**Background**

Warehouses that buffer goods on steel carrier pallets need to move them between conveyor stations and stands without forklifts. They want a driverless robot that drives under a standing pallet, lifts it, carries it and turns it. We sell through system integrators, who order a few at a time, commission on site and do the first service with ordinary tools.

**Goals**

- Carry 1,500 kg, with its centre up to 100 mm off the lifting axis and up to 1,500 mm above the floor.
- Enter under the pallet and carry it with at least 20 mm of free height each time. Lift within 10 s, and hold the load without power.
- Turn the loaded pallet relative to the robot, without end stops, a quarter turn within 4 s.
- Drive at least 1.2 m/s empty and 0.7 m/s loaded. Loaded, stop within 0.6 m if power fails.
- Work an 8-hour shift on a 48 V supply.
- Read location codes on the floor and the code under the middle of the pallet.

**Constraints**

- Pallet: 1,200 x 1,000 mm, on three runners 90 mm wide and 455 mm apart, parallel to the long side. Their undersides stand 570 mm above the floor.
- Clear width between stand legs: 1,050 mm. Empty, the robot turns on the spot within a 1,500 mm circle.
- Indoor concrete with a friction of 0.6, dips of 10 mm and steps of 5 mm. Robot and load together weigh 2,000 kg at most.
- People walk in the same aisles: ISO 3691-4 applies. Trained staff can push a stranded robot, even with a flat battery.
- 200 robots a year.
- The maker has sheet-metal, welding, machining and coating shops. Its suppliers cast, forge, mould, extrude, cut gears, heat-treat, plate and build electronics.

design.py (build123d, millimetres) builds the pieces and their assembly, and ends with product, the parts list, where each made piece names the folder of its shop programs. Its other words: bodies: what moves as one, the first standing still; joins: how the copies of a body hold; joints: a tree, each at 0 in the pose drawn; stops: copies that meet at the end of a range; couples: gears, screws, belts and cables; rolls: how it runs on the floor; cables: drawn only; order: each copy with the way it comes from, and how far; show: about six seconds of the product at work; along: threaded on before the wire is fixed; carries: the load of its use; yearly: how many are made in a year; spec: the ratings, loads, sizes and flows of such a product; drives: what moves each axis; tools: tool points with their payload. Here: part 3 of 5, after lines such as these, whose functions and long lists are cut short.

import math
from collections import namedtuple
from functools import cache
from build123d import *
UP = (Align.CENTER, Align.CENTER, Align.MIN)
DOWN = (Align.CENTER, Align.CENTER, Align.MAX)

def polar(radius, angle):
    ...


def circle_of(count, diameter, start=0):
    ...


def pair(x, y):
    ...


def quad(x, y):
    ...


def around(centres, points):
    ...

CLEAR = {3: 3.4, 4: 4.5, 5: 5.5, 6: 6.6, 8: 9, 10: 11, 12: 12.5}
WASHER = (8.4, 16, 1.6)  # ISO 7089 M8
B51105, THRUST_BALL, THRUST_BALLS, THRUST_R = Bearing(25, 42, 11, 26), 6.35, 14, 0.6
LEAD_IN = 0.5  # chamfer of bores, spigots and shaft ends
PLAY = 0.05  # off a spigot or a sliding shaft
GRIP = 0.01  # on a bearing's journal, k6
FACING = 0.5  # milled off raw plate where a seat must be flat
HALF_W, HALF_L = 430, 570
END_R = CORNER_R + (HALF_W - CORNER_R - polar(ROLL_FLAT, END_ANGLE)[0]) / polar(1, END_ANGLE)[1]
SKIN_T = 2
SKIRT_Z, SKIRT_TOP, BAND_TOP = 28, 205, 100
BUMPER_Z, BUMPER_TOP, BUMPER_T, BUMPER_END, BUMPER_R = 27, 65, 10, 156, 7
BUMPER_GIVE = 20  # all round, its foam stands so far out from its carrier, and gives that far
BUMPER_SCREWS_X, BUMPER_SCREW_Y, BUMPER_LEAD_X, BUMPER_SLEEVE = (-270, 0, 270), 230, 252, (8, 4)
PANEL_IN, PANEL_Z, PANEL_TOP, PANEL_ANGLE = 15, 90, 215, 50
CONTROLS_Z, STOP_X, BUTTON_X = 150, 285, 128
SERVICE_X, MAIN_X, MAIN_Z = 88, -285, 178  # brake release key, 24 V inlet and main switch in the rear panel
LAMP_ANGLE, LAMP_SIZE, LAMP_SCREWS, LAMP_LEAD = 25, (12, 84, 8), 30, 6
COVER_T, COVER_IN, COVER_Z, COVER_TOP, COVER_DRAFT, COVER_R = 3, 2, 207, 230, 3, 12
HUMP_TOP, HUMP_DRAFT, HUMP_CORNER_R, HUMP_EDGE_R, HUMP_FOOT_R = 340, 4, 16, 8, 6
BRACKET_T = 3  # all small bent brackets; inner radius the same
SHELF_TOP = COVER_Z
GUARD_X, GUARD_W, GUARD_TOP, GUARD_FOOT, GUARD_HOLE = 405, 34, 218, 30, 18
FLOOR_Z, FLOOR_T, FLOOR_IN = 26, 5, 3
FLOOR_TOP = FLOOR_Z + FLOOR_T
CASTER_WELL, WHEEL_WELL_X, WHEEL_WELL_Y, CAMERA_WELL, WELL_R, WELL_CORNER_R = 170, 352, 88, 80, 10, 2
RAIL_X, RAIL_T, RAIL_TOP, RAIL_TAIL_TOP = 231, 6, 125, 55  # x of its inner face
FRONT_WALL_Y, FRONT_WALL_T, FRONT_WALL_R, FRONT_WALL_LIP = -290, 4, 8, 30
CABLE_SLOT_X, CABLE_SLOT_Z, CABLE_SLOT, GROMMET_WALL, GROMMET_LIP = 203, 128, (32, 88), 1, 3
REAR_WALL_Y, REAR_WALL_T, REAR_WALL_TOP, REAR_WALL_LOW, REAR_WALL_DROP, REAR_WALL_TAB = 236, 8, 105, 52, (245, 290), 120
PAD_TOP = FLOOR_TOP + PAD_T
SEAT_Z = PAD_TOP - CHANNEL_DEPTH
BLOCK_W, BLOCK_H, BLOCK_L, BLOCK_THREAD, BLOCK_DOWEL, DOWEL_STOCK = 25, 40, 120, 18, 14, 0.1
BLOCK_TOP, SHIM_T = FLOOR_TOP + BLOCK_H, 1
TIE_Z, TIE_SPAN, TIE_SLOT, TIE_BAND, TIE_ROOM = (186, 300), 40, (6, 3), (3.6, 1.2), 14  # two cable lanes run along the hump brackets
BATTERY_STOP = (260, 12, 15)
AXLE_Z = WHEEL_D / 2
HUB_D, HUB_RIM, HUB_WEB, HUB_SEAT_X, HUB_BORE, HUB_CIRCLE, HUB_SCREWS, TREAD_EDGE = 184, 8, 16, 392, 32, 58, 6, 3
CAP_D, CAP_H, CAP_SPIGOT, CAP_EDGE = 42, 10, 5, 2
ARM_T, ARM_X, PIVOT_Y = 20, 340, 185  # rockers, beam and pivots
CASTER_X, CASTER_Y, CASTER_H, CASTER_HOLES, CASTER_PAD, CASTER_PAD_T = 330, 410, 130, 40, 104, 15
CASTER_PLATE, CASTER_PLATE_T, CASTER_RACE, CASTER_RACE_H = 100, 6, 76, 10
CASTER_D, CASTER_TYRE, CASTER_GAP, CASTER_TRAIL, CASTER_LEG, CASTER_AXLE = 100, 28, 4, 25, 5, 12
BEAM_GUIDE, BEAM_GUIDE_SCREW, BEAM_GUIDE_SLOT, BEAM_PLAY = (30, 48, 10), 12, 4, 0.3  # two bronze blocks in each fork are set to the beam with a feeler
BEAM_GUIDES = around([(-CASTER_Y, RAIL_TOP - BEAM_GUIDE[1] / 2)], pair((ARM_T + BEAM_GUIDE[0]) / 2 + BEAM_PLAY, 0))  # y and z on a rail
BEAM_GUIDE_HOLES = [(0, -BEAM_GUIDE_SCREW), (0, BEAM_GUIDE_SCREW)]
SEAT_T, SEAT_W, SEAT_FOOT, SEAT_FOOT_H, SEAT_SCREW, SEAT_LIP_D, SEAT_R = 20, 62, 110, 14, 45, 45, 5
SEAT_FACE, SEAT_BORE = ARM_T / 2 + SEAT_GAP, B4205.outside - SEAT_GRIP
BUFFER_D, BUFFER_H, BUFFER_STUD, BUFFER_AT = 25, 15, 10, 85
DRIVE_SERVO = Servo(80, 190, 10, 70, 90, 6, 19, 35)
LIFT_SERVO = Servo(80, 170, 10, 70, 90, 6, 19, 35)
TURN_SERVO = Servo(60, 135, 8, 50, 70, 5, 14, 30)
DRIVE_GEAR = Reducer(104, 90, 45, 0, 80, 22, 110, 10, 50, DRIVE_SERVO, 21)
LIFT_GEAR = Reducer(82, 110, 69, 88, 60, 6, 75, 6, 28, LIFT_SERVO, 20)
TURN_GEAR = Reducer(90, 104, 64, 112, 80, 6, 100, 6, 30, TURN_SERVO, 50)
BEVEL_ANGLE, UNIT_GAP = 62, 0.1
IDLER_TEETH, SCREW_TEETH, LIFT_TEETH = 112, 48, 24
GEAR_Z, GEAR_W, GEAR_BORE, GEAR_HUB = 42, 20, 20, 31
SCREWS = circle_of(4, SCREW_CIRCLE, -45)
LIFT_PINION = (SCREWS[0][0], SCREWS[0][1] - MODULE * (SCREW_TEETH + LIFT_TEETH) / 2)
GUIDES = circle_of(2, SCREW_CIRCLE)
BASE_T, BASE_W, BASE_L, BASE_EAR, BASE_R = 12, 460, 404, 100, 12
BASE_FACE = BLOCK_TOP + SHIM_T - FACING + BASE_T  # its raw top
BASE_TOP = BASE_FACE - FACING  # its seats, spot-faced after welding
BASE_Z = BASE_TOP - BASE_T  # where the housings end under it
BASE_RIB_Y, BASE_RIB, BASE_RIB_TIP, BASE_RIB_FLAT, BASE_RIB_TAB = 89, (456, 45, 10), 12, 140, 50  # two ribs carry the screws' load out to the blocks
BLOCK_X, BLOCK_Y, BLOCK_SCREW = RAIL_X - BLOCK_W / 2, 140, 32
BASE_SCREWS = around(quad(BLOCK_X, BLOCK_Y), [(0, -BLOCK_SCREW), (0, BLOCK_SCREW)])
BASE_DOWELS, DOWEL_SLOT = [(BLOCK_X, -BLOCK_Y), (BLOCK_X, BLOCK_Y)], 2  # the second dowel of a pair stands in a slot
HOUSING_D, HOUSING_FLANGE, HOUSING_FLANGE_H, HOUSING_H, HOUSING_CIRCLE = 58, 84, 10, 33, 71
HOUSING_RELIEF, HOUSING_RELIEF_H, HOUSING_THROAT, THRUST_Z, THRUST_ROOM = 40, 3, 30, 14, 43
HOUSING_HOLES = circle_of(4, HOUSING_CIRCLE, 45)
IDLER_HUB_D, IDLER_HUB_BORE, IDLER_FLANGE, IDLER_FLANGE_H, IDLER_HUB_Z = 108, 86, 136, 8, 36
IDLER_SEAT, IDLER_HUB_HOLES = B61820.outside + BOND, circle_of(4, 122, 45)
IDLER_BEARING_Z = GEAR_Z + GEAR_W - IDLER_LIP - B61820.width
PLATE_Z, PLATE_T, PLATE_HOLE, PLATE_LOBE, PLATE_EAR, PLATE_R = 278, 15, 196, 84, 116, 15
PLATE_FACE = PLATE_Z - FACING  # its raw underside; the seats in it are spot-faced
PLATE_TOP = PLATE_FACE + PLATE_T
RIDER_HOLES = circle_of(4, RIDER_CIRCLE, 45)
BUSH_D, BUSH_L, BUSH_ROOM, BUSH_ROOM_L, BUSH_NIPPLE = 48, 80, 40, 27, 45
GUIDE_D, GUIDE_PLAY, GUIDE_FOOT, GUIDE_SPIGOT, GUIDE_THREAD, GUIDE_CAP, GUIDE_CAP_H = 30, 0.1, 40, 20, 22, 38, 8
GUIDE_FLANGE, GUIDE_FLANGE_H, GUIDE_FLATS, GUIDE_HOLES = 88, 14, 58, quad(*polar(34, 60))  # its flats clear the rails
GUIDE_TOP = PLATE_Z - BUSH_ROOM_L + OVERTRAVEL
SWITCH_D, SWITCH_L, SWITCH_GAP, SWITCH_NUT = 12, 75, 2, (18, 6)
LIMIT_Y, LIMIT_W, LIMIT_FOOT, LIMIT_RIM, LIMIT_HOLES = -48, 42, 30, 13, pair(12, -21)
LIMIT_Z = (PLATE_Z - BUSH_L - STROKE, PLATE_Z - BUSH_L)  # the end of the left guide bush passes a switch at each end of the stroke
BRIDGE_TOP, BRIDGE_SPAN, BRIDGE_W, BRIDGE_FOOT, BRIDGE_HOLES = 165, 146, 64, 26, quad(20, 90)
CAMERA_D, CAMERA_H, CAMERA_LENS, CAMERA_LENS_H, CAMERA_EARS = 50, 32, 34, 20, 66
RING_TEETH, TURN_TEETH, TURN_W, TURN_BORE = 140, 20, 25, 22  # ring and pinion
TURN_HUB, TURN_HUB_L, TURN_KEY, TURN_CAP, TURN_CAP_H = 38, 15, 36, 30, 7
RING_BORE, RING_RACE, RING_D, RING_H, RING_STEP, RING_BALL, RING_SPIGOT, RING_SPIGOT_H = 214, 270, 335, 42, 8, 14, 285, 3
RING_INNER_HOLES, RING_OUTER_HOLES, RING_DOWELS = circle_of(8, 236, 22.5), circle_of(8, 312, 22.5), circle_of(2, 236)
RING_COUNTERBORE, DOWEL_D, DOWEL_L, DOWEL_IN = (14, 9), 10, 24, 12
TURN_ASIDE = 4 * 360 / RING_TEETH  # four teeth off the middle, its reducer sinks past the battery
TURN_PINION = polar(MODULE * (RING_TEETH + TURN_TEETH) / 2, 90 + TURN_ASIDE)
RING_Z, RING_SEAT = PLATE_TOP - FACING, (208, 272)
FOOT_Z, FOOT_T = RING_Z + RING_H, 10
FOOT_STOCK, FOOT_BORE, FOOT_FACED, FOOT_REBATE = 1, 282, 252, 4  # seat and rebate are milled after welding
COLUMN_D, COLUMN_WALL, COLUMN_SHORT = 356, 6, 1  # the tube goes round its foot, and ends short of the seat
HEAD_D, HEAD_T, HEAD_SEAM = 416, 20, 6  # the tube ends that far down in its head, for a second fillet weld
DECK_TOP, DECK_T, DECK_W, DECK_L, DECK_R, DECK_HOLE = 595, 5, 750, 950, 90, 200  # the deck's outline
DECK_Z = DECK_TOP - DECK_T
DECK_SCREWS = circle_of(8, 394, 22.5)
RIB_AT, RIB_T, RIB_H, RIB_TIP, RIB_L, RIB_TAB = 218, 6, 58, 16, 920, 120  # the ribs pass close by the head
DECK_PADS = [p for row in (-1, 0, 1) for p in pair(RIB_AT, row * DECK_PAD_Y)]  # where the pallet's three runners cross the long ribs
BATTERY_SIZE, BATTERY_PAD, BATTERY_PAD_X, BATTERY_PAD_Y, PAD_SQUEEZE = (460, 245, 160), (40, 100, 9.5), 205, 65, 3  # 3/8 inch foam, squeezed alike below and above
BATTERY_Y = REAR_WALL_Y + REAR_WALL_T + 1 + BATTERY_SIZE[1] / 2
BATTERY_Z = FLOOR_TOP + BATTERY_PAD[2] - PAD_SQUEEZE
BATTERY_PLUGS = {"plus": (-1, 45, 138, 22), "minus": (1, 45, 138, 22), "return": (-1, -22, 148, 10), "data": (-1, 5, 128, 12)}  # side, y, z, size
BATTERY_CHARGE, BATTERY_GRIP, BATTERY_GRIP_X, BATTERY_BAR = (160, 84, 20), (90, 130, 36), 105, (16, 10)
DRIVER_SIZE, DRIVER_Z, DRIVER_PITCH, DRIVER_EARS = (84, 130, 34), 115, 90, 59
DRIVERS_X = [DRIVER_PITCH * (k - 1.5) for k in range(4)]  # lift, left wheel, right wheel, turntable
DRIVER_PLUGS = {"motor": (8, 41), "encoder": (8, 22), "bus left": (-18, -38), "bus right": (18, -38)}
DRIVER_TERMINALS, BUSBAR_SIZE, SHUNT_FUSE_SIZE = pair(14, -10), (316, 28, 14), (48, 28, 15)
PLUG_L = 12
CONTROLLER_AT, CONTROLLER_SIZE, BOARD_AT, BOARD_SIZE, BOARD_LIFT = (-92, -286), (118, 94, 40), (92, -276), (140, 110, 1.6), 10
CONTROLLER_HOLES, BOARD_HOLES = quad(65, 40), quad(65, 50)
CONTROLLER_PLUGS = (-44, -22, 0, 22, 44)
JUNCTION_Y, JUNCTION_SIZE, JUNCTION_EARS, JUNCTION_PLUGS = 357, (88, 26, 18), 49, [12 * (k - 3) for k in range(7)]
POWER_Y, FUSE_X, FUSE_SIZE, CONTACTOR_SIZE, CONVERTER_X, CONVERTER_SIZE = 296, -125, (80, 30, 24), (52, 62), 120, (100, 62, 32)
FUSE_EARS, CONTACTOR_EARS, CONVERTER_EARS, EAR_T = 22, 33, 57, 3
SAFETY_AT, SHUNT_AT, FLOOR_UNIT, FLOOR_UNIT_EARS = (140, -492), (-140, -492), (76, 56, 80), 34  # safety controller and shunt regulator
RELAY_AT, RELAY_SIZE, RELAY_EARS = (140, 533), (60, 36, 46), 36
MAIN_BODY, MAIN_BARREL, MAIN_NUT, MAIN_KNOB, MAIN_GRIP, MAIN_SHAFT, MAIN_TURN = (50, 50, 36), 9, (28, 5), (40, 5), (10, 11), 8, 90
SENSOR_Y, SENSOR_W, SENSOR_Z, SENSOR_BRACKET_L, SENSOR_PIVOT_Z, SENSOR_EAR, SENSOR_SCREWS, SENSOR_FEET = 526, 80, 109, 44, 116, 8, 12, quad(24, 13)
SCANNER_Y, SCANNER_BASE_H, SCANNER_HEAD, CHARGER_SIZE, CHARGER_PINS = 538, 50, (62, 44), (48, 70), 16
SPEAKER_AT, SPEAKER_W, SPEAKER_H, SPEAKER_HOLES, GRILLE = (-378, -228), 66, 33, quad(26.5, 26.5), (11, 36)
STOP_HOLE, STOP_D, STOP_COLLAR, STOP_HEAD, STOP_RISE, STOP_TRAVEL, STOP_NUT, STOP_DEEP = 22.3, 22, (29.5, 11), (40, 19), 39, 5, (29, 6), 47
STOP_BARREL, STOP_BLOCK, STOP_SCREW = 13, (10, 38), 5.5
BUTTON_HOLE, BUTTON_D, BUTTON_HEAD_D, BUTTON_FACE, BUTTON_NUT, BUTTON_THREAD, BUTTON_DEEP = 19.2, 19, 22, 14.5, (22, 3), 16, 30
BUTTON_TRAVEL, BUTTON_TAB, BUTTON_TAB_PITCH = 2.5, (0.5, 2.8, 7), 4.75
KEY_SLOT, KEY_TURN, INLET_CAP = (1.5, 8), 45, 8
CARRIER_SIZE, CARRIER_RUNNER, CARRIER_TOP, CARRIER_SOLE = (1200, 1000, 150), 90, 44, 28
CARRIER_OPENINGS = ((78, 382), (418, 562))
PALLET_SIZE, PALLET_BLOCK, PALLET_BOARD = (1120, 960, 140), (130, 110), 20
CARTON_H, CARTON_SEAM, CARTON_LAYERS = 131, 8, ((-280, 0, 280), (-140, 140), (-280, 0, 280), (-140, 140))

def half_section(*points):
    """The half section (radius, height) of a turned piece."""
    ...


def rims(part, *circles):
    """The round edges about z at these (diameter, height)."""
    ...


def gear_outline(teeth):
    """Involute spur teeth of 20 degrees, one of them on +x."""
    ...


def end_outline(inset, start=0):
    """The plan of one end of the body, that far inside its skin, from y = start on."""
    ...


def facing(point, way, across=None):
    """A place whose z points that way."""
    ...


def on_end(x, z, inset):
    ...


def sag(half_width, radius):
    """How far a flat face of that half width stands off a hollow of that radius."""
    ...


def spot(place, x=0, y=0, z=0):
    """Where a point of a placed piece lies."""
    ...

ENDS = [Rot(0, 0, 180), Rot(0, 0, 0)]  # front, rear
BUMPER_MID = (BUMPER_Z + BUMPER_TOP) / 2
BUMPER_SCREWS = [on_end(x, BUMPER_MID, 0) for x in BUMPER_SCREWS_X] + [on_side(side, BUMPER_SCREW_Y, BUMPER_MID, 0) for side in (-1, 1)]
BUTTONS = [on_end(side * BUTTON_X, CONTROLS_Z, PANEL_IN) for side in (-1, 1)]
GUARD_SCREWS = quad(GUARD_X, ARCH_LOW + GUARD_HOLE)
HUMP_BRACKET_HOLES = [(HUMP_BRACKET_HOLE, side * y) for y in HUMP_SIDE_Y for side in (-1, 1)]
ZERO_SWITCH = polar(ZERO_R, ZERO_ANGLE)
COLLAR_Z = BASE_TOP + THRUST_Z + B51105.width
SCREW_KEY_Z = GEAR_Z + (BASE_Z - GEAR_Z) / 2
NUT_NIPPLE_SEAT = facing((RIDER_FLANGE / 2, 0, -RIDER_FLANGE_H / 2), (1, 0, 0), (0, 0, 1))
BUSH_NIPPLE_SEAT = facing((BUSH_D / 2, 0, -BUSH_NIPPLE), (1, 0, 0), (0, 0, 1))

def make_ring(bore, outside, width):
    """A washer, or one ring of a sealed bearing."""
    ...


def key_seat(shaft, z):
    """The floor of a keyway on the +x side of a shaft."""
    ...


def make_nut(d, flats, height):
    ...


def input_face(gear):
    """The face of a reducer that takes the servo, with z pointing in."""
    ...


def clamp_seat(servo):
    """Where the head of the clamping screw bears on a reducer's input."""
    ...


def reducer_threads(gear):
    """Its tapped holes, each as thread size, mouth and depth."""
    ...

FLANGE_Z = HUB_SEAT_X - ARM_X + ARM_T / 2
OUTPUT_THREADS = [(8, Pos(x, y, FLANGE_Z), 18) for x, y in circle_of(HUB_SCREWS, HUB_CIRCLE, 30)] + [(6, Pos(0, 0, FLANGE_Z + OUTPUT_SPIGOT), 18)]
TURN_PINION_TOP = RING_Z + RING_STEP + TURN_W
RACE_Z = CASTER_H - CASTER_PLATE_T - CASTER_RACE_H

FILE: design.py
def kingpin(gap):
    stem, head, low, high = CASTER_RACE / 4 + gap, CASTER_RACE / 3 + gap, RACE_Z + CASTER_RACE_H / 2 - gap, RACE_Z + CASTER_RACE_H + gap
    return half_section((0, RACE_Z - 1), (stem, RACE_Z - 1), (stem, low), (head, low), (head, high), (0, high))


@cache
def make_caster_fork():
    inside, crown, axle = CASTER_TYRE + CASTER_GAP / 2 + 1, RACE_Z - CASTER_PLATE_T, (CASTER_TRAIL, CASTER_D / 2)
    with BuildPart() as fork:
        with BuildSketch(Plane.YZ):
            with Locations(axle):
                Circle(CASTER_AXLE + 2)
            Polygon((-1.5 * CASTER_AXLE, crown), (axle[0] - CASTER_AXLE, axle[1] - CASTER_AXLE / 2), (axle[0] + CASTER_AXLE, axle[1] + CASTER_AXLE / 2), (1.5 * CASTER_AXLE, crown), align=None)
        extrude(amount=inside + CASTER_LEG, both=True)
        Box(2 * inside, CASTER_WELL, crown, align=UP, mode=Mode.SUBTRACT)
        with Locations((0, 0, crown)):
            Cylinder(CASTER_RACE / 2, CASTER_PLATE_T - UNIT_GAP, align=UP)
        revolve(kingpin(0), Axis.Z)
        with Locations((0, *axle)):
            Cylinder(CASTER_AXLE / 2, 2 * (inside + CASTER_LEG + 1), rotation=(0, 90, 0))
    return fork.part


@cache
def make_caster_wheels():
    """Both tyres on their common sleeve, about z."""
    with BuildPart() as wheels:
        with Locations([(0, 0, s * (CASTER_TYRE + CASTER_GAP) / 2) for s in (-1, 1)]):
            Cylinder(CASTER_D / 2, CASTER_TYRE)
        fillet(wheels.edges().filter_by(GeomType.CIRCLE), CASTER_GAP)
        Cylinder(CASTER_AXLE, 2 * (CASTER_TYRE + CASTER_GAP / 2 + 1 - UNIT_GAP))
        Hole(CASTER_AXLE / 2 + PLAY)
    return wheels.part


@cache
def make_slewing_inner():
    top = RING_H - RING_STEP
    with BuildPart() as ring:
        Cylinder(RING_RACE / 2 - LEAD_IN, top, align=UP)
        with Locations((0, 0, RING_H / 2)):
            Torus(RING_RACE / 2, RING_BALL / 2)
        Hole(RING_BORE / 2)
        with Locations([(x, y, top) for x, y in RING_INNER_HOLES]):
            CounterBoreHole(CLEAR[8] / 2, RING_COUNTERBORE[0] / 2, RING_COUNTERBORE[1])
        with BuildSketch():
            with Locations(RING_DOWELS[0]):
                Circle(DOWEL_D / 2 + GRIP)
            with Locations(RING_DOWELS[1]):
                SlotCenterToCenter(DOWEL_SLOT, DOWEL_D + 2 * GRIP)
        extrude(amount=top, mode=Mode.SUBTRACT)
    return ring.part


RING_THREADS = [(8, Pos(x, y, RING_H), 20) for x, y in RING_OUTER_HOLES]


@cache
def make_slewing_outer():
    with BuildPart() as ring:
        extrude(Pos(0, 0, RING_STEP) * gear_outline(RING_TEETH), TURN_W, dir=(0, 0, 1))
        with Locations((0, 0, RING_STEP)):
            Cylinder(RING_D / 2, RING_H - RING_STEP, align=UP)
        with Locations((0, 0, RING_H)):
            Cylinder(RING_SPIGOT / 2, RING_SPIGOT_H, align=UP)
        chamfer(rims(ring, (RING_SPIGOT, RING_H + RING_SPIGOT_H)), 2 * LEAD_IN)
        Hole(RING_RACE / 2 + LEAD_IN)
        with Locations((0, 0, RING_H / 2)):
            Torus(RING_RACE / 2, RING_BALL / 2 + UNIT_GAP, mode=Mode.SUBTRACT)
        for d, mouth, depth in RING_THREADS:
            with Locations(mouth):
                Hole(d / 2, depth)
    return ring.part


# ================================================================ bought: electrics. Each is drawn with its leads' keyed plugs in their sockets.
@cache
def plug(size=10, length=PLUG_L):
    """A plug on z = 0."""
    with BuildPart() as body:
        Cylinder(size / 2, length, align=UP)
        chamfer(rims(body, (size, length)), size / 8)
        with Locations((0, size / 2, 0)):
            Box(size / 4, size / 5, length / 2, align=UP)  # its key
    return body.part


def eared_box(size, holes):
    """A case on z = 0, with a foot plate that reaches round these M4 screws."""
    reach = [max([size[k] / 2] + [abs(h[k]) + 6 for h in holes]) for k in (0, 1)]
    with BuildPart() as box:
        Box(*size, align=UP)
        fillet(box.edges().filter_by(Axis.Z), EAR_T)
        chamfer(box.edges().group_by(Axis.Z)[-1], 1)
        with BuildSketch():
            RectangleRounded(2 * reach[0], 2 * reach[1], EAR_T)
            with Locations(holes):
                Circle(CLEAR[4] / 2, mode=Mode.SUBTRACT)
        extrude(amount=EAR_T)
    return box.part


def with_plugs(case, sockets, size=10):
    with BuildPart() as unit:
        add(case)
        with Locations(list(sockets)):
            add(plug(size))
    return unit.part


def plug_end(unit, socket):
    """Where a lead leaves its plug."""
    return spot(unit * socket, z=PLUG_L)


DRIVER_SOCKETS = {name: Pos(x, y, DRIVER_SIZE[2]) for name, (x, y) in DRIVER_PLUGS.items()}
DRIVER_THREADS = [(5, Pos(x, y, DRIVER_SIZE[2]), 10) for x, y in DRIVER_TERMINALS]
BUSBAR_HOLES = [(x + side, 0) for x in DRIVERS_X for side, _ in DRIVER_TERMINALS]
BUSBAR_SOCKETS = [facing((BUSBAR_SIZE[0] / 2, s * BUSBAR_SIZE[1] / 4, BUSBAR_SIZE[2] / 2), (1, 0, 0), (0, 1, 0)) for s in (1, -1)]  # plus, minus
SHUNT_FUSE_HOLES = [(x, 0) for x, _ in DRIVER_TERMINALS]
SHUNT_FUSE_SOCKET = facing((-SHUNT_FUSE_SIZE[0] / 2, 0, SHUNT_FUSE_SIZE[2] / 2), (-1, 0, 0), (0, 0, 1))
SAFETY_SOCKETS = [Pos(k * FLOOR_UNIT[0] / 3, FLOOR_UNIT[1] / 3, FLOOR_UNIT[2]) for k in (-1, 0, 1)]
THERMAL_SOCKET = Pos(FLOOR_UNIT[0] / 2 - 7, FLOOR_UNIT[1] / 3, FLOOR_UNIT[2])
SHUNT_SOCKET = facing((-FLOOR_UNIT[0] / 3, FLOOR_UNIT[1] / 2, FLOOR_UNIT[2] / 3), (0, 1, 0), (1, 0, 0))
RELAY_SOCKETS = [Pos(s * RELAY_SIZE[0] / 3, 0, RELAY_SIZE[2]) for s in (1, -1)]
MAIN_SOCKETS = [facing((MAIN_BODY[0] / 4, y, -SKIN_T - MAIN_BODY[2]), (0, 0, -1), (0, 1, 0)) for y in (BATTERY_Z + BATTERY_PLUGS["plus"][2] - MAIN_Z, MAIN_BODY[1] / 3)]
REAR_SOCKETS = [facing((x, CONTROLLER_SIZE[1] / 2, PLUG_L), (0, 1, 0), (1, 0, 0)) for x in CONTROLLER_PLUGS[-2:]]
TOP_SOCKETS = [Pos(x, CONTROLLER_SIZE[1] / 4, CONTROLLER_SIZE[2]) for x in CONTROLLER_PLUGS]
JUNCTION_SOCKETS = [facing((x, JUNCTION_SIZE[1] / 2, JUNCTION_SIZE[2] / 2), (0, 1, 0), (-1, 0, 0)) for x in JUNCTION_PLUGS] + [Pos(0, 0, JUNCTION_SIZE[2])]
FUSE_SOCKETS = [facing((s * FUSE_SIZE[0] / 2, 0, PLUG_L), (s, 0, 0)) for s in (-1, 1)]
FUSE_TAP, FUSE_RETURN = Pos(FUSE_SIZE[0] / 4, FUSE_SIZE[1] / 3 - 1, FUSE_SIZE[2]), facing((-FUSE_SIZE[0] / 3, FUSE_SIZE[1] / 2, PLUG_L), (0, 1, 0), (1, 0, 0))
CONTACTOR_SOCKETS = [facing((s * (CONTACTOR_SIZE[0] / 2 - 2), 0, z), (s, 0, 0)) for s, z in ((-1, PLUG_L), (1, CONTACTOR_SIZE[1] - PLUG_L))]
CONTACTOR_COIL = Pos(0, -PLUG_L, CONTACTOR_SIZE[1])
CONVERTER_SOCKETS = [Pos(-s * CONVERTER_SIZE[0] / 4, s * 9, CONVERTER_SIZE[2]) for s in (1, -1)]
BATTERY_SOCKETS = {name: facing((side * BATTERY_SIZE[0] / 2, y, z), (side, 0, 0)) for name, (side, y, z, _) in BATTERY_PLUGS.items()}
CHARGE_PORT = facing((BATTERY_CHARGE[0], BATTERY_SIZE[1] / 2, BATTERY_CHARGE[1]), (0, 1, 0), (1, 0, 0))
CAMERA_SOCKET = facing((*polar(CAMERA_D / 2 - 1, 135), CAMERA_H / 2), (*polar(1, 135), 0))

SCANNER_SOCKETS = [facing((x, -SENSOR_W / 2, SCANNER_BASE_H - PLUG_L), (0, -1, 0)) for x in (-PLUG_L, PLUG_L)]
CHARGER_SOCKET = facing((SENSOR_W / 2, 0, CHARGER_SIZE[1] / 3 + 2), (1, 0, 0))
SPEAKER_SOCKET = Pos(0, 0, SPEAKER_H)
MAIN_BACK = sag(MAIN_BODY[0] / 2, END_R - PANEL_IN - SKIN_T)  # the switch bears on the hollow of the panel with its edges


@cache
def make_battery():
    with BuildPart() as battery:
        Box(*BATTERY_SIZE, align=UP)
        fillet(battery.edges().filter_by(Axis.Z), EAR_T)
        with Locations((0, 0, BATTERY_SIZE[2])):  # the lid's sunk panel
            Box(2 * BATTERY_PAD_X - 2 * BATTERY_PAD[0], BATTERY_SIZE[1] - BATTERY_PAD[0], 2, mode=Mode.SUBTRACT)
        with BuildSketch(Plane.XY.offset(BATTERY_SIZE[2])):  # two sunk handles
            with Locations(pair(BATTERY_GRIP_X, 0)):
                RectangleRounded(*BATTERY_GRIP[:2], WELL_R)
        extrude(amount=-BATTERY_GRIP[2], mode=Mode.SUBTRACT)
        with Locations([(x, y, BATTERY_SIZE[2] - 2) for x, y in pair(BATTERY_GRIP_X, 0)]):
            Box(BATTERY_BAR[0], BATTERY_GRIP[1], BATTERY_BAR[1], align=DOWN)
        with Locations(CHARGE_PORT):
            add(plug(BATTERY_CHARGE[2]))
        for name, socket in BATTERY_SOCKETS.items():
            with Locations(socket):
                add(plug(BATTERY_PLUGS[name][3]))
    return battery.part


@cache
def make_driver():
    width, high, deep = DRIVER_SIZE
    with BuildPart() as driver:
        add(with_plugs(eared_box((width, high - 2 * PLUG_L, deep), [(0, -DRIVER_EARS), (0, DRIVER_EARS)]), DRIVER_SOCKETS.values(), 15))
        for d, mouth, depth in DRIVER_THREADS:
            with Locations(mouth):
                Hole(d / 2, depth)
    return driver.part


@cache
def make_busbar():
    """Both poles in one insulated bar, screwed to the terminals of all four drivers."""
    with BuildPart() as bar:
        Box(*BUSBAR_SIZE, align=UP)
        with Locations(BUSBAR_HOLES):
            Hole(CLEAR[5] / 2)
    return with_plugs(bar.part, BUSBAR_SOCKETS, 13)


@cache
def make_shunt_fuse():
    """It taps both poles at the first driver's terminals, so that no unfused lead leaves the bus bar."""
    with BuildPart() as holder:
        Box(*SHUNT_FUSE_SIZE, align=UP)
        chamfer(holder.edges().group_by(Axis.Z)[-1], LEAD_IN)
        with Locations(SHUNT_FUSE_HOLES):
            Hole(CLEAR[5] / 2)
    return with_plugs(holder.part, [SHUNT_FUSE_SOCKET], 12)


@cache
def make_safety_controller():
    return with_plugs(eared_box(FLOOR_UNIT, [(0, -FLOOR_UNIT_EARS), (0, FLOOR_UNIT_EARS)]), SAFETY_SOCKETS, 14)


@cache
def make_shunt_regulator():
    """Its resistor sheds the braking energy into the floor plate; the small plug is its thermal switch's."""
    return with_plugs(with_plugs(eared_box(FLOOR_UNIT, [(0, -FLOOR_UNIT_EARS), (0, FLOOR_UNIT_EARS)]), [SHUNT_SOCKET], 14), [THERMAL_SOCKET], 8)


@cache
def make_charge_relay():
    return with_plugs(eared_box(RELAY_SIZE, pair(RELAY_EARS, 0)), RELAY_SOCKETS, 14)


@cache
def make_main_switch_body():
    """The main switch's parts are drawn about the panel's front, z = 0."""
    with BuildPart() as body:
        with Locations((0, 0, -SKIN_T - MAIN_BACK)):
            Box(*MAIN_BODY[:2], MAIN_BODY[2] - MAIN_BACK, align=DOWN)
            fillet(body.edges().filter_by(Axis.Z), EAR_T)
            Cylinder(STOP_D / 2, SKIN_T + MAIN_BACK + MAIN_BARREL, align=UP)
        with Locations((0, 0, MAIN_BARREL)):
            Hole(MAIN_SHAFT / 2 + UNIT_GAP, 2 * MAIN_BARREL)
    return with_plugs(body.part, MAIN_SOCKETS, 15)


@cache
def make_main_switch_handle():
    with BuildPart() as handle:
        with Locations((0, 0, MAIN_BARREL + UNIT_GAP)):
            Cylinder(MAIN_KNOB[0] / 2, MAIN_KNOB[1], align=UP)
            Cylinder(MAIN_SHAFT / 2, 2 * MAIN_BARREL, align=DOWN)
        with BuildSketch(Plane.XY.offset(MAIN_BARREL + UNIT_GAP + MAIN_KNOB[1])):
            SlotOverall(MAIN_KNOB[0] - 2, MAIN_GRIP[0], rotation=90)
        extrude(amount=MAIN_GRIP[1])
        fillet(handle.edges().group_by(Axis.Z)[-1], 2)
    return handle.part


@cache
def make_controller():
    with BuildPart() as controller:
        add(with_plugs(eared_box(CONTROLLER_SIZE, CONTROLLER_HOLES), REAR_SOCKETS + TOP_SOCKETS))
        with Locations([(x, -CONTROLLER_SIZE[1] / 3, CONTROLLER_SIZE[2]) for x in (-CONTROLLER_SIZE[0] / 3, CONTROLLER_SIZE[0] / 3)]):
            add(plug(9, 5 * PLUG_L))  # two wireless aerials, under the plastic hump
    return controller.part


@cache
def make_junction_box():
    return with_plugs(eared_box(JUNCTION_SIZE, pair(JUNCTION_EARS, 0)), JUNCTION_SOCKETS, 9)


@cache
def make_fuse_holder():
    return with_plugs(with_plugs(eared_box(FUSE_SIZE, [(0, -FUSE_EARS), (0, FUSE_EARS)]), FUSE_SOCKETS, 15), [FUSE_TAP, FUSE_RETURN], 8)


@cache
def make_contactor():
    with BuildPart() as can:
        Cylinder(CONTACTOR_SIZE[0] / 2, CONTACTOR_SIZE[1], align=UP)
        fillet(rims(can, CONTACTOR_SIZE), EAR_T)
        with BuildSketch():
            SlotCenterToCenter(2 * CONTACTOR_EARS, PLUG_L, rotation=90)
            with Locations((0, -CONTACTOR_EARS), (0, CONTACTOR_EARS)):
                Circle(CLEAR[4] / 2, mode=Mode.SUBTRACT)
        extrude(amount=EAR_T)
    return with_plugs(with_plugs(can.part, CONTACTOR_SOCKETS, 15), [CONTACTOR_COIL])


@cache
def make_converter():
    return with_plugs(eared_box(CONVERTER_SIZE, pair(CONVERTER_EARS, 0)), CONVERTER_SOCKETS)


@cache
def make_camera():
    """A code reader with a ring light round its lens; it looks along +z."""
    with BuildPart() as camera:
        Cylinder(CAMERA_D / 2, CAMERA_H, align=UP)
        Cylinder(CAMERA_LENS / 2, CAMERA_H + CAMERA_LENS_H, align=UP)
        with Locations((0, 0, CAMERA_H + CAMERA_LENS_H)):
            Hole(CAMERA_LENS / 3, EAR_T)
        with BuildSketch():
            SlotCenterToCenter(CAMERA_EARS, PLUG_L)
            with Locations(pair(CAMERA_EARS / 2, 0)):
                Circle(CLEAR[3] / 2, mode=Mode.SUBTRACT)
        extrude(amount=EAR_T)
    return with_plugs(camera.part, [CAMERA_SOCKET])


def sensor_threads(y):
    """The four side threads of a unit in the sensor bracket, whose own middle lies at that y."""
    return [(5, facing((side * SENSOR_W / 2, SENSOR_Y - y + s * SENSOR_SCREWS, SENSOR_PIVOT_Z - SENSOR_Z), (side, 0, 0)), 10) for side in (-1, 1) for s in (-1, 1)]


@cache
def make_scanner():
    head, high = SCANNER_HEAD
    with BuildPart() as scanner:
        Box(SENSOR_W, SENSOR_W, SCANNER_BASE_H, align=UP)
        fillet(scanner.edges().filter_by(Axis.Z), EAR_T * 2)
        with Locations((0, 0, SCANNER_BASE_H)):
            Cone(head / 2 - EAR_T * 2, head / 2, high - PLUG_L, align=UP)  # the optics' window
        with Locations((0, 0, SCANNER_BASE_H + high)):
            Cylinder(head / 2, PLUG_L, align=DOWN)
        fillet(rims(scanner, (head, SCANNER_BASE_H + high)), EAR_T)
        for d, mouth, depth in sensor_threads(SCANNER_Y):
            with Locations(mouth):
                Hole(d / 2, depth)
    return with_plugs(scanner.part, SCANNER_SOCKETS)


CHARGER_MOUTH = facing((0, CHARGER_SIZE[0] / 2, CONTROLS_Z - SENSOR_Z), (0, 1, 0), (1, 0, 0))


@cache
def make_charging_socket():
    with BuildPart() as socket:
        Box(SENSOR_W, *CHARGER_SIZE, align=UP)
        with BuildSketch(Plane(CHARGER_MOUTH)):  # a funnel guides the station's plug
            RectangleRounded(SENSOR_W - 2 * EAR_T, 3 * CHARGER_PINS, WELL_R)
        extrude(amount=-CHARGER_PINS, taper=15, mode=Mode.SUBTRACT)
        for d, mouth, depth in sensor_threads(SENSOR_Y):
            with Locations(mouth):
                Hole(d / 2, depth)
    return with_plugs(socket.part, [CHARGER_SOCKET], 14)


@cache
def make_charging_pin():
    return make_ring(PLUG_L / 2, PLUG_L, PLUG_L)


@cache
def make_pilot_pin():
    """It is shorter than the poles: it makes last and breaks first."""
    return make_ring(PLUG_L / 4, PLUG_L / 2, PLUG_L / 2)


@cache
def make_speaker():
    """It sounds downward through the floor's grille."""
    with BuildPart() as speaker:
        with BuildSketch():
            RectangleRounded(SPEAKER_W, SPEAKER_W, 2 * EAR_T)
            with Locations(SPEAKER_HOLES):
                Circle(CLEAR[4] / 2, mode=Mode.SUBTRACT)
        extrude(amount=EAR_T)
        Cone(SPEAKER_W / 2 - 2, SPEAKER_W / 3, SPEAKER_H / 2, align=UP)
        Cylinder(SPEAKER_W / 3, SPEAKER_H, align=UP)
        Cone(SPEAKER_W / 2 - 5, SPEAKER_W / 8, SPEAKER_H / 3, align=UP, mode=Mode.SUBTRACT)
    return with_plugs(speaker.part, [SPEAKER_SOCKET], 8)


@cache
def make_inductive_switch():
    """Its face lies on z = 0."""
    with BuildPart() as switch:
        Cylinder(SWITCH_D / 2, SWITCH_L - PLUG_L, align=DOWN)
        Cylinder(SWITCH_D / 2 - 1, SWITCH_L, align=DOWN)
        chamfer(rims(switch, (SWITCH_D, 0)), LEAD_IN)
    return switch.part


@cache
def make_stop_body():
    """The stop button's parts are drawn about the panel's front, z = 0."""
    collar, high = STOP_COLLAR
    with BuildPart() as body:
        Cylinder(collar / 2, high, align=UP)
        fillet(rims(body, STOP_COLLAR), 1.2)
        Cylinder(STOP_D / 2, STOP_BARREL, align=DOWN)
        with Locations((0, 0, high)):
            Hole(0.41 * STOP_D + 0.15, STOP_TRAVEL + 1)
    return body.part


@cache
def make_stop_head():
    head, high = STOP_HEAD
    with BuildPart() as mushroom:
        with Locations((0, 0, STOP_RISE)):
            Cylinder(head / 2, high, align=DOWN)
            fillet(rims(mushroom, (head, STOP_RISE)), high / 2)
            fillet(rims(mushroom, (head, STOP_RISE - high)), 1.5)
            Cylinder(0.41 * STOP_D, STOP_RISE - STOP_COLLAR[1] + 0.8, align=DOWN)
    return mushroom.part


@cache
def make_stop_nut():
    with BuildPart() as nut:
        with Locations((0, 0, -SKIN_T)):
            Cylinder(STOP_NUT[0] / 2, STOP_NUT[1], align=DOWN)
        with PolarLocations(STOP_NUT[0] / 2, 12):
            Hole(STOP_NUT[0] / 20)
        Hole(STOP_D / 2)
    return nut.part


@cache
def make_stop_contacts():
    wide, long = STOP_BLOCK
    with BuildPart() as contacts:
        with Locations((0, 0, -STOP_BARREL)):
            Box(STOP_COLLAR[0], STOP_COLLAR[0], STOP_NUT[1], align=DOWN)
        fillet(contacts.edges().filter_by(Axis.Z), 2)
        with Locations(pair(wide / 2, 0)):
            with Locations((0, 0, -STOP_DEEP)):
                Box(wide - 0.3, long, STOP_DEEP - STOP_BARREL - STOP_NUT[1], align=UP)
        with Locations([(x, y, -STOP_DEEP) for x, y in quad(wide / 2, (long - wide) / 2)]):  # four sunk terminal screws
            Cylinder(STOP_SCREW / 2 + 0.5, 3, align=UP, mode=Mode.SUBTRACT)
            with Locations((0, 0, 1)):
                Cylinder(STOP_SCREW / 2, 2.4, align=UP)
    return contacts.part


@cache
def make_push_button_body():
    with BuildPart() as body:
        Cylinder(BUTTON_HEAD_D / 2, SKIN_T, align=UP)
        chamfer(rims(body, (BUTTON_HEAD_D, SKIN_T)), 0.8)
        Cylinder(BUTTON_D / 2, BUTTON_THREAD, align=DOWN)
        Cylinder(BUTTON_D / 2 - 1, BUTTON_DEEP, align=DOWN)
        with Locations([(k * BUTTON_TAB_PITCH, 0, -BUTTON_DEEP) for k in (-1, 0, 1)]):
            Box(*BUTTON_TAB, align=DOWN)
        with Locations((0, 0, SKIN_T)):
            Hole(BUTTON_FACE / 2 + UNIT_GAP, 2 * BUTTON_TRAVEL + UNIT_GAP)
    return body.part


@cache
def make_push_button_face():
    with BuildPart() as face:
        with Locations((0, 0, SKIN_T - BUTTON_TRAVEL)):
            Cylinder(BUTTON_FACE / 2, BUTTON_TRAVEL + 0.3, align=UP)
        fillet(face.edges().sort_by(Axis.Z)[-1], 0.25)
    return face.part


@cache
def make_push_button_nut():
    with BuildPart() as nut:
        with Locations((0, 0, -SKIN_T - BUTTON_NUT[1])):
            add(make_nut(BUTTON_D + 0.08, *BUTTON_NUT))
    return nut.part


@cache
def make_key_barrel():
    """It turns in a body like a push button's; the key is with the service staff."""
    with BuildPart() as barrel:
        with Locations((0, 0, SKIN_T + LEAD_IN)):
            Cylinder(BUTTON_FACE / 2, 2 * BUTTON_TRAVEL + LEAD_IN, align=DOWN)
            chamfer(rims(barrel, (BUTTON_FACE, SKIN_T + LEAD_IN)), LEAD_IN)
            Box(*KEY_SLOT, 2 * BUTTON_TRAVEL - 1, align=DOWN, mode=Mode.SUBTRACT)
    return barrel.part


@cache
def make_service_inlet():
    """With its cap on."""
    with BuildPart() as inlet:
        add(make_push_button_body())
        with Locations((0, 0, SKIN_T + INLET_CAP)):
            Cylinder(BUTTON_D / 2, INLET_CAP + BUTTON_THREAD, align=DOWN)
        chamfer(rims(inlet, (BUTTON_D, SKIN_T + INLET_CAP)), 2 * LEAD_IN)
    return inlet.part


@cache
def make_cable_tie():
    """It goes through two slots of a hump bracket, whose back is x = 0, and round the cables in front of it."""
    wide, thick = TIE_BAND
    with BuildPart() as tie:
        with BuildSketch(Plane.XZ):
            with Locations(((BRACKET_T + TIE_ROOM) / 2, 0)):
                RectangleRounded(BRACKET_T + TIE_ROOM + 2 * thick, TIE_SPAN - TIE_SLOT[1] + 2 * thick, thick + UNIT_GAP)
                Rectangle(BRACKET_T + TIE_ROOM, TIE_SPAN - TIE_SLOT[1], mode=Mode.SUBTRACT)
        extrude(amount=wide / 2, both=True)
        with Locations((BRACKET_T + TIE_ROOM, 0, 0)):
            Box(wide, wide + 2 * thick, wide + thick, align=(Align.MIN, Align.CENTER, Align.CENTER))  # its ratchet
    return tie.part


@cache
def make_slot_grommet():
    """A channel round the edge of a cable slot; the bulkhead's middle is z = 0."""
    wide, long = CABLE_SLOT
    with BuildPart() as grommet:
        with BuildSketch():
            SlotOverall(long + 2 * GROMMET_LIP, wide + 2 * GROMMET_LIP)
            SlotOverall(long - 2 * GROMMET_WALL, wide - 2 * GROMMET_WALL, mode=Mode.SUBTRACT)
        extrude(amount=FRONT_WALL_T / 2 + GROMMET_WALL, both=True)
        with BuildSketch():
            Rectangle(2 * long, 2 * wide)
            SlotOverall(long, wide, mode=Mode.SUBTRACT)
        extrude(amount=FRONT_WALL_T / 2, both=True, mode=Mode.SUBTRACT)
    return grommet.part


LAMP_THREADS = [(4, facing((0, s * LAMP_SCREWS, 0), (0, 0, -1)), LAMP_SIZE[2] - 1.5) for s in (-1, 1)]


@cache
def make_lamp():
    with BuildPart() as lamp:
        with BuildSketch():
            SlotOverall(LAMP_SIZE[1], LAMP_SIZE[0], rotation=90)
        extrude(amount=LAMP_SIZE[2])
        fillet(lamp.edges().group_by(Axis.Z)[-1], EAR_T)
        Cylinder(LAMP_LEAD / 2 - LEAD_IN, LAMP_LEAD, align=DOWN)
        for d, mouth, depth in LAMP_THREADS:
            with Locations(mouth):
                Hole(d / 2, depth)
    return lamp.part


BUMPER_THREADS = [(4, place * Rot(180, 0, 0), BUMPER_T - 2) for place in BUMPER_SCREWS]


@cache
def make_bumper():
    """A switching edge in a foam body on its carrier, made to the skirt's outline."""
    with BuildPart() as bumper:
        with BuildSketch(Plane.XY.offset(BUMPER_Z)):
            add(end_outline(-BUMPER_T - BUMPER_GIVE))
        extrude(amount=BUMPER_TOP - BUMPER_Z)
        fillet(bumper.edges().filter_by(Axis.Z, reverse=True).filter_by(lambda e: e.center().Y > 1), BUMPER_R)
        with BuildSketch():  # at the wheel arches it runs out in a ramp
            with Locations(pair(HALF_W + BUMPER_T + BUMPER_GIVE, BUMPER_END)):
                RegularPolygon(BUMPER_GIVE, 4)
        extrude(amount=SKIRT_TOP, mode=Mode.SUBTRACT)
        extrude(end_outline(0, -HALF_L), SKIRT_TOP, dir=(0, 0, 1), mode=Mode.SUBTRACT)
        split(bisect_by=Plane.XZ.offset(-BUMPER_END), keep=Keep.BOTTOM)
        with Locations(on_end(BUMPER_LEAD_X, BUMPER_MID, BUMPER_SLEEVE[1])):  # its lead's moulded sleeve passes the skirt
            Cylinder(BUMPER_SLEEVE[0] / 2, BUMPER_SLEEVE[1] + 1, align=UP)
        for d, mouth, depth in BUMPER_THREADS:
            with Locations(mouth):
                Hole(d / 2, depth)
    return bumper.part


# ================================================================ the load
@cache
def make_carrier_pallet():
    wide, deep, high = CARRIER_SIZE
    with BuildPart() as pallet:
        Box(*CARRIER_SIZE, align=UP)
        with BuildSketch(Plane.XZ):
            with Locations([p for a, b in CARRIER_OPENINGS[:1] for p in pair((a + b) / 2, CARRIER_SOLE)]):
                Rectangle(CARRIER_OPENINGS[0][1] - CARRIER_OPENINGS[0][0], high - CARRIER_TOP - CARRIER_SOLE, align=(Align.CENTER, Align.MIN))
            with Locations([p for a, b in CARRIER_OPENINGS[1:] for p in pair((a + b) / 2, CARRIER_SOLE)]):
                Rectangle(CARRIER_OPENINGS[1][1] - CARRIER_OPENINGS[1][0], high - CARRIER_TOP - CARRIER_SOLE, align=(Align.CENTER, Align.MIN))
        extrude(amount=deep, both=True, mode=Mode.SUBTRACT)
        with GridLocations(0, (deep - CARRIER_RUNNER) / 2, 1, 2):  # between its three runners
            Box(wide, (deep - 3 * CARRIER_RUNNER) / 2, high - CARRIER_TOP, align=UP, mode=Mode.SUBTRACT)
        with GridLocations(wide / 7, (deep - CARRIER_RUNNER) / 2, 6, 2):  # between its slats
            Box(CARRIER_RUNNER, (deep - 3 * CARRIER_RUNNER) / 2, high, align=UP, mode=Mode.SUBTRACT)
    return pallet.part


@cache
def make_wooden_pallet():
    (wide, deep, high), (block_x, block_y) = PALLET_SIZE, PALLET_BLOCK
    with BuildPart() as pallet:
        with GridLocations((wide - block_x) / 2, (deep - block_y) / 2, 3, 3):
            Box(block_x, block_y, high - PALLET_BOARD, align=UP)
        with GridLocations(0, (deep - block_y) / 2, 1, 3):
            Box(wide, block_y, PALLET_BOARD, align=UP)
        with Locations((0, 0, high - PALLET_BOARD)):
            with GridLocations((wide - block_x) / 2, 0, 3, 1):
                Box(block_x, deep, PALLET_BOARD, align=DOWN)
            with GridLocations(0, (deep - block_y) / 6, 1, 7):
                Box(wide, block_y, PALLET_BOARD, align=UP)
    return pallet.part


@cache
def make_cartons():
    """Four bonded layers, as one stack."""
    wide, deep, _ = PALLET_SIZE
    with BuildPart() as stack:
        for k, seams in enumerate(CARTON_LAYERS):
            xs, rows = (-wide / 2, *seams, wide / 2), 6 - len(seams) if k % 2 else 2
            for a, b in zip(xs, xs[1:]):
                with Locations(((a + b) / 2, 0, k * CARTON_H)):
                    with GridLocations(0, deep / rows, 1, rows):
                        Box(b - a - CARTON_SEAM, deep / rows - CARTON_SEAM, CARTON_H - CARTON_SEAM / 2 * (k < len(CARTON_LAYERS) - 1), align=UP)
        Box(wide - 4 * CARTON_SEAM, deep - 4 * CARTON_SEAM, len(CARTON_LAYERS) * CARTON_H - CARTON_SEAM, align=UP)
    return stack.part


# ================================================================ where every copy stands
FLIP = Rot(180, 0, 0)
SIDES = (-1, 1)  # left, right


def at(points, z=0, turn=Location()):
    return [Pos(x, y, z) * turn for x, y in points]


def outward(points, z=0):
    """Those on the left are turned round, so that their x points out to the robot's side."""
    return [Pos(x, y, z) * Rot(0, 0, 180 * (x < 0)) for x, y in points]


def on(places, others):
    return [place * other for place in places for other in others]


def servo_on(reducer, gear, plugs):
    """The place of a servo on its reducer, with its plugs on that side."""
    face = Plane(reducer * input_face(gear))
    return facing(face.origin, face.z_dir, Vector(plugs).cross(face.z_dir))


def servo_screws(servo):
    return at(circle_of(4, servo.circle, 45), -servo.flange, FLIP)


def over(threads, thickness):
    """The places of screws that reach these threads through that thickness."""
    return [mouth * Pos(0, 0, thickness) for _, mouth, _ in threads]


PIVOTS = [facing((s * ARM_X, PIVOT_Y, AXLE_Z), (1, 0, 0), (0, 1, 0)) for s in SIDES] + [facing((0, -CASTER_Y, AXLE_Z), (0, -1, 0), (1, 0, 0))]
SEATS = on(PIVOTS, [Pos(0, 0, SEAT_FACE), Rot(0, 180, 0) * Pos(0, 0, SEAT_FACE)])
UPRIGHT = Rot(-90, 0, 0)
CASTERS = at(pair(CASTER_X, CASTER_Y) + pair(CASTER_X, -CASTER_Y))
DRIVES = [facing((s * (ARM_X - ARM_T / 2), 0, AXLE_Z), (s, 0, 0), (0, -1, 0)) for s in SIDES]
DRIVE_MOTORS = [servo_on(drive, DRIVE_GEAR, (0, 0, 1)) for drive in DRIVES]
WHEELS = on(DRIVES, [Pos(0, 0, FLANGE_Z)])
LIFT_DRIVE, TURN_DRIVE = facing((*LIFT_PINION, BASE_TOP), (0, 0, -1), (-1, 0, 0)), Pos(*TURN_PINION, PLATE_Z)
LIFT_MOTOR, TURN_MOTOR = servo_on(LIFT_DRIVE, LIFT_GEAR, (0, 1, 0)), servo_on(TURN_DRIVE, TURN_GEAR, (0, 0, 1))
TURN_ROTOR = servo_on(TURN_DRIVE, TURN_GEAR, (0, 1, 0))
LIFT_MESH, TURN_MESH = Rot(0, 0, 180 / LIFT_TEETH), Rot(0, 0, TURN_ASIDE + 180 / TURN_TEETH)  # half a tooth
GUIDE_BLOCKS = [facing((s * RAIL_X, y, z), (-s, 0, 0), (0, 1, 0)) for s in SIDES for y, z in BEAM_GUIDES]
LIMIT_SWITCHES = [facing((GUIDES[1][0], -BUSH_D / 2 - SWITCH_GAP, z), (0, 1, 0), (1, 0, 0)) for z in LIMIT_Z]
ZERO = Pos(*ZERO_SWITCH, FOOT_Z - FOOT_STOCK - SWITCH_GAP)
BRIDGE = Pos(0, 0, BASE_FACE) * Rot(0, 0, 90)
CAMERAS = [facing((0, 0, BRIDGE_TOP - BRACKET_T), (0, 0, -1), (*polar(1, 45), 0)), Pos(0, 0, BRIDGE_TOP) * Rot(0, 0, 135)]  # floor, pallet
DRIVERS = [facing((x, FRONT_WALL_Y - FRONT_WALL_T, DRIVER_Z), (0, -1, 0), (1, 0, 0)) for x in DRIVERS_X]
BUSBAR = facing((0, FRONT_WALL_Y - FRONT_WALL_T - DRIVER_SIZE[2], DRIVER_Z + DRIVER_TERMINALS[0][1]), (0, -1, 0), (1, 0, 0))
SHUNT_FUSE = BUSBAR * Pos(DRIVERS_X[0], 0, BUSBAR_SIZE[2])
SAFETY, SHUNT, RELAY = at([SAFETY_AT, SHUNT_AT, RELAY_AT], FLOOR_TOP)
PUSH_BUTTONS = on(ENDS, BUTTONS)
CONTROLLER, BOARD = Pos(*CONTROLLER_AT, SHELF_TOP), Pos(*BOARD_AT, SHELF_TOP + BOARD_LIFT)
JUNCTION = Pos(0, JUNCTION_Y, SHELF_TOP)
FUSE, CONTACTOR, CONVERTER = (Pos(x, POWER_Y, SHELF_TOP) for x in (FUSE_X, 0, CONVERTER_X))
BATTERY, SPEAKER = Pos(0, BATTERY_Y, BATTERY_Z), Pos(*SPEAKER_AT, FLOOR_TOP)
SCANNER, CHARGER = ENDS[0] * Pos(0, SCANNER_Y, SENSOR_Z), Pos(0, SENSOR_Y, SENSOR_Z)
HUMP_BRACKETS = outward(pair(RAIL_X + RAIL_T, 0), HUMP_TOP - COVER_T)
UNDER_SHELF = SHELF_TOP - BRACKET_T
PANEL_R = END_R - PANEL_IN - SKIN_T


def behind_panel(half_width, radius=PANEL_R):
    """A nut or screw head bears on the hollow of the panel with its rim."""
    return Pos(0, 0, -sag(half_width, radius))


BUTTON_NUT_SEAT = behind_panel(BUTTON_NUT[0] / 2) * Rot(0, 0, 30)

PLACES = {
    # frame
    "Floor plate": [Pos(0, 0, FLOOR_Z)],
    "Rail": [facing((s * (RAIL_X + RAIL_T / 2), 0, FLOOR_TOP), (1, 0, 0), (0, 1, 0)) for s in SIDES],
    "Rear bulkhead": [facing((0, REAR_WALL_Y + REAR_WALL_T / 2, FLOOR_TOP), (0, -1, 0), (1, 0, 0))],
    "Front bulkhead": [Pos(0, FRONT_WALL_Y, FLOOR_TOP)],
    "Seat pad": [Pos(s * ARM_X, PIVOT_Y, PAD_TOP) * Rot(0, 0, -90 * s) for s in SIDES],
    "Beam pad": [Pos(0, -CASTER_Y, PAD_TOP)],
    "Lift block": at(quad(BLOCK_X, BLOCK_Y), BLOCK_TOP),
    "Lift shim": at(quad(BLOCK_X, BLOCK_Y), BLOCK_TOP),
    "Base dowel": at(BASE_DOWELS, BLOCK_TOP - BLOCK_DOWEL + 1),
    "Dust ring": [Pos(0, 0, FLOOR_TOP)],
    "Hump bracket": HUMP_BRACKETS,
    "Bracket nut": on(HUMP_BRACKETS, at(HUMP_BRACKET_HOLES, -BRACKET_T, FLIP)),
    "Slot grommet": [facing((s * CABLE_SLOT_X, FRONT_WALL_Y - FRONT_WALL_T / 2, CABLE_SLOT_Z), (0, 1, 0), (0, 0, 1)) for s in SIDES],
    "Battery stop": [Pos(0, BATTERY_Y + (BATTERY_SIZE[1] + BATTERY_STOP[1]) / 2 + 1, FLOOR_TOP)],
    # running gear
    "Rocker arm": PIVOTS[:2],
    "Front beam": PIVOTS[2:],
    "Beam guide": GUIDE_BLOCKS,
    "Beam guide washer": on(GUIDE_BLOCKS, at(BEAM_GUIDE_HOLES, BEAM_GUIDE[2])),
    "Beam guide screw": on(GUIDE_BLOCKS, at(BEAM_GUIDE_HOLES, BEAM_GUIDE[2] + WASHER[2])),
    "Pivot pin": PIVOTS,
    "Pivot seat": SEATS,
    "Pivot bearing outer": SEATS,
    "Pivot bearing inner": SEATS,
    "Seat screw": on(SEATS, [Pos(s * SEAT_SCREW, SEAT_Z + SEAT_FOOT_H - AXLE_Z, SEAT_T / 2) * UPRIGHT for s in SIDES]),
    "Rocker buffer": on(PIVOTS, at(pair(BUFFER_AT, PAD_TOP - AXLE_Z), 0, UPRIGHT)),
    "Caster pad": on(CASTERS, [Pos(0, 0, CASTER_H)]),
    "Caster plate": CASTERS,
    "Caster fork": CASTERS,
    "Caster wheels": on(CASTERS, [Pos(0, CASTER_TRAIL, CASTER_D / 2) * Rot(0, 90, 0)]),
    "Caster screw": on(CASTERS, at(quad(CASTER_HOLES, CASTER_HOLES), CASTER_H - CASTER_PLATE_T, FLIP)),
    "Drive reducer case": DRIVES,
    "Drive reducer input": DRIVE_MOTORS,
    "Drive reducer output": DRIVES,
    "Drive reducer screw": on(DRIVES, over(reducer_threads(DRIVE_GEAR)[:4], ARM_T)),
    "Drive motor case": DRIVE_MOTORS,
    "Drive motor rotor": DRIVE_MOTORS,
    "Drive motor screw": on(DRIVE_MOTORS, servo_screws(DRIVE_SERVO)),
    "Wheel hub": WHEELS,
    "Wheel tread": WHEELS,
    "Wheel screw": on(DRIVES, over(OUTPUT_THREADS[:-1], HUB_WEB)),
    "Hub cap": on(WHEELS, [Pos(0, 0, HUB_WEB)]),
    "Hub cap screw": on(WHEELS, [Pos(0, 0, HUB_WEB + CAP_H)]),
    "Wheel guard": at(pair(GUARD_X, 0), FLOOR_TOP),
    "Guard screw": at(GUARD_SCREWS, FLOOR_TOP + SKIN_T),

    # lift
    "Lift base": [Pos(0, 0, BASE_FACE)],
    "Base rib": [facing((0, s * BASE_RIB_Y, BASE_FACE), (0, -1, 0), (1, 0, 0)) for s in SIDES],
    "Base screw": at(BASE_SCREWS, BASE_FACE),
    "Screw housing": at(SCREWS, BASE_TOP),
    "Housing screw": at(around(SCREWS, HOUSING_HOLES), BASE_TOP + HOUSING_FLANGE_H),
    "Screw bearing outer": at(SCREWS, BASE_Z),
    "Screw bearing inner": at(SCREWS, BASE_Z),
    "Thrust housing washer": at(SCREWS, BASE_TOP + THRUST_Z),
    "Thrust balls": at(SCREWS, COLLAR_Z - B51105.width / 2),
    "Thrust shaft washer": at(SCREWS, COLLAR_Z, FLIP),
    "Shaft seal": at(SCREWS, BASE_TOP + HOUSING_H),
    "Lift screw": outward(SCREWS),
    "Gear key": on(outward(SCREWS), [key_seat(GEAR_BORE, SCREW_KEY_Z)]),
    "Screw gear": outward(SCREWS, GEAR_Z),
    "Gear circlip": at(SCREWS + [LIFT_PINION], GEAR_Z, FLIP),
    "Idler hub": [Pos(0, 0, BASE_TOP)],
    "Idler hub screw": at(IDLER_HUB_HOLES, BASE_TOP + IDLER_FLANGE_H),
    "Idler bearing inner": [Pos(0, 0, IDLER_BEARING_Z)],
    "Idler bearing outer": [Pos(0, 0, IDLER_BEARING_Z)],
    "Idler circlip": [Pos(0, 0, IDLER_BEARING_Z) * FLIP],
    "Idler gear": [Pos(0, 0, GEAR_Z) * Rot(0, 0, 180 / IDLER_TEETH)],
    "Lift reducer case": [LIFT_DRIVE],
    "Lift reducer input": [LIFT_MOTOR],
    "Lift reducer output": at([LIFT_PINION], BASE_TOP, LIFT_MESH * FLIP),
    "Lift reducer screw": on([LIFT_DRIVE], over(reducer_threads(LIFT_GEAR)[:4], BASE_T - FACING)),
    "Lift motor case": [LIFT_MOTOR],
    "Lift motor rotor": [LIFT_MOTOR],
    "Lift motor screw": on([LIFT_MOTOR], servo_screws(LIFT_SERVO)),
    "Lift pinion": at([LIFT_PINION], GEAR_Z, LIFT_MESH),
    "Guide post": at(GUIDES, BASE_TOP),
    "Guide post screw": at(around(GUIDES, GUIDE_HOLES), BASE_TOP + GUIDE_FLANGE_H),
    "Guide cap": at(GUIDES, GUIDE_TOP),
    "Guide cap screw": at(GUIDES, GUIDE_TOP + GUIDE_CAP_H),
    "Guide bush": outward(GUIDES, PLATE_Z),
    "Lift nut": outward(SCREWS, PLATE_Z),
    "Grease nipple": on(outward(SCREWS, PLATE_Z), [NUT_NIPPLE_SEAT]) + on(outward(GUIDES, PLATE_Z), [BUSH_NIPPLE_SEAT]),
    "Lift plate": [Pos(0, 0, PLATE_FACE)],
    "Lift plate screw": at(around(SCREWS + GUIDES, RIDER_HOLES), PLATE_TOP),
    "Limit bracket": [Pos(GUIDES[1][0], LIMIT_Y, BASE_FACE)],
    "Limit bracket screw": at(around([(GUIDES[1][0], LIMIT_Y)], LIMIT_HOLES), BASE_FACE + BRACKET_T),
    "Inductive switch": LIMIT_SWITCHES + [ZERO],
    "Switch nut": [facing((GUIDES[1][0], y, z), (0, way, 0), (1, 0, 0)) for z in LIMIT_Z for y, way in ((LIMIT_Y, 1), (LIMIT_Y - BRACKET_T, -1))]
                  + at([ZERO_SWITCH], PLATE_TOP) + at([ZERO_SWITCH], PLATE_FACE, FLIP),
    "Camera bridge": [BRIDGE],
    "Bridge screw": on([BRIDGE], at(BRIDGE_HOLES, BRACKET_T)),
    "Code camera": CAMERAS,
    "Camera screw": on(CAMERAS, at(pair(CAMERA_EARS / 2, 0), EAR_T)),
    # turntable, pedestal and deck
    "Turn reducer case": [TURN_DRIVE],
    "Turn reducer input": [TURN_ROTOR],
    "Turn reducer output": [TURN_DRIVE * TURN_MESH],
    "Turn reducer screw": on([TURN_DRIVE], over(reducer_threads(TURN_GEAR)[:4], PLATE_T - FACING)),
    "Turn motor case": [TURN_MOTOR],
    "Turn motor rotor": [TURN_ROTOR],
    "Collar screw": on(DRIVE_MOTORS, [clamp_seat(DRIVE_SERVO)]) + [LIFT_MOTOR * clamp_seat(LIFT_SERVO), TURN_ROTOR * clamp_seat(TURN_SERVO)],
    "Turn motor screw": on([TURN_MOTOR], servo_screws(TURN_SERVO)),
    "Turn pinion": at([TURN_PINION], TURN_PINION_TOP, TURN_MESH * FLIP),
    "Pinion cap": at([TURN_PINION], TURN_PINION_TOP),
    "Pinion cap screw": at([TURN_PINION], TURN_PINION_TOP + TURN_CAP_H),
    "Ring dowel": at(RING_DOWELS, RING_Z - DOWEL_IN),
    "Slewing inner ring": [Pos(0, 0, RING_Z)],
    "Slewing outer ring": [Pos(0, 0, RING_Z)],
    "Ring screw": at(RING_INNER_HOLES, FOOT_Z - RING_STEP - RING_COUNTERBORE[1]),
    "Column foot": [Pos(0, 0, FOOT_Z)],
    "Column": [Pos(0, 0, FOOT_Z + COLUMN_SHORT)],
    "Column head": [Pos(0, 0, DECK_Z - HEAD_T)],
    "Column screw": at(RING_OUTER_HOLES, FOOT_Z + FOOT_T - FOOT_STOCK),
    "Deck": [Pos(0, 0, DECK_Z)],
    "Long rib": [facing((s * RIB_AT, 0, DECK_Z), (1, 0, 0), (0, 1, 0)) for s in SIDES],
    "Cross rib": [facing((0, s * RIB_AT, DECK_Z), (0, -1, 0), (1, 0, 0)) for s in SIDES],
    "Deck screw": at(DECK_SCREWS, DECK_TOP),
    "Deck pad": at(DECK_PADS, DECK_TOP),
    "Deck pane": [Pos(0, 0, DECK_TOP)],
    # electrics
    "Servo driver": DRIVERS,
    "Driver screw": on(DRIVERS, at([(0, -DRIVER_EARS), (0, DRIVER_EARS)], EAR_T)),
    "Bus bar": [BUSBAR],
    "Terminal screw": on([BUSBAR], at(BUSBAR_HOLES[len(SHUNT_FUSE_HOLES):], BUSBAR_SIZE[2])),
    "Shunt fuse": [SHUNT_FUSE],
    "Shunt fuse screw": on([SHUNT_FUSE], at(SHUNT_FUSE_HOLES, SHUNT_FUSE_SIZE[2])),
    "Front shelf": [Pos(0, 0, SHELF_TOP)],
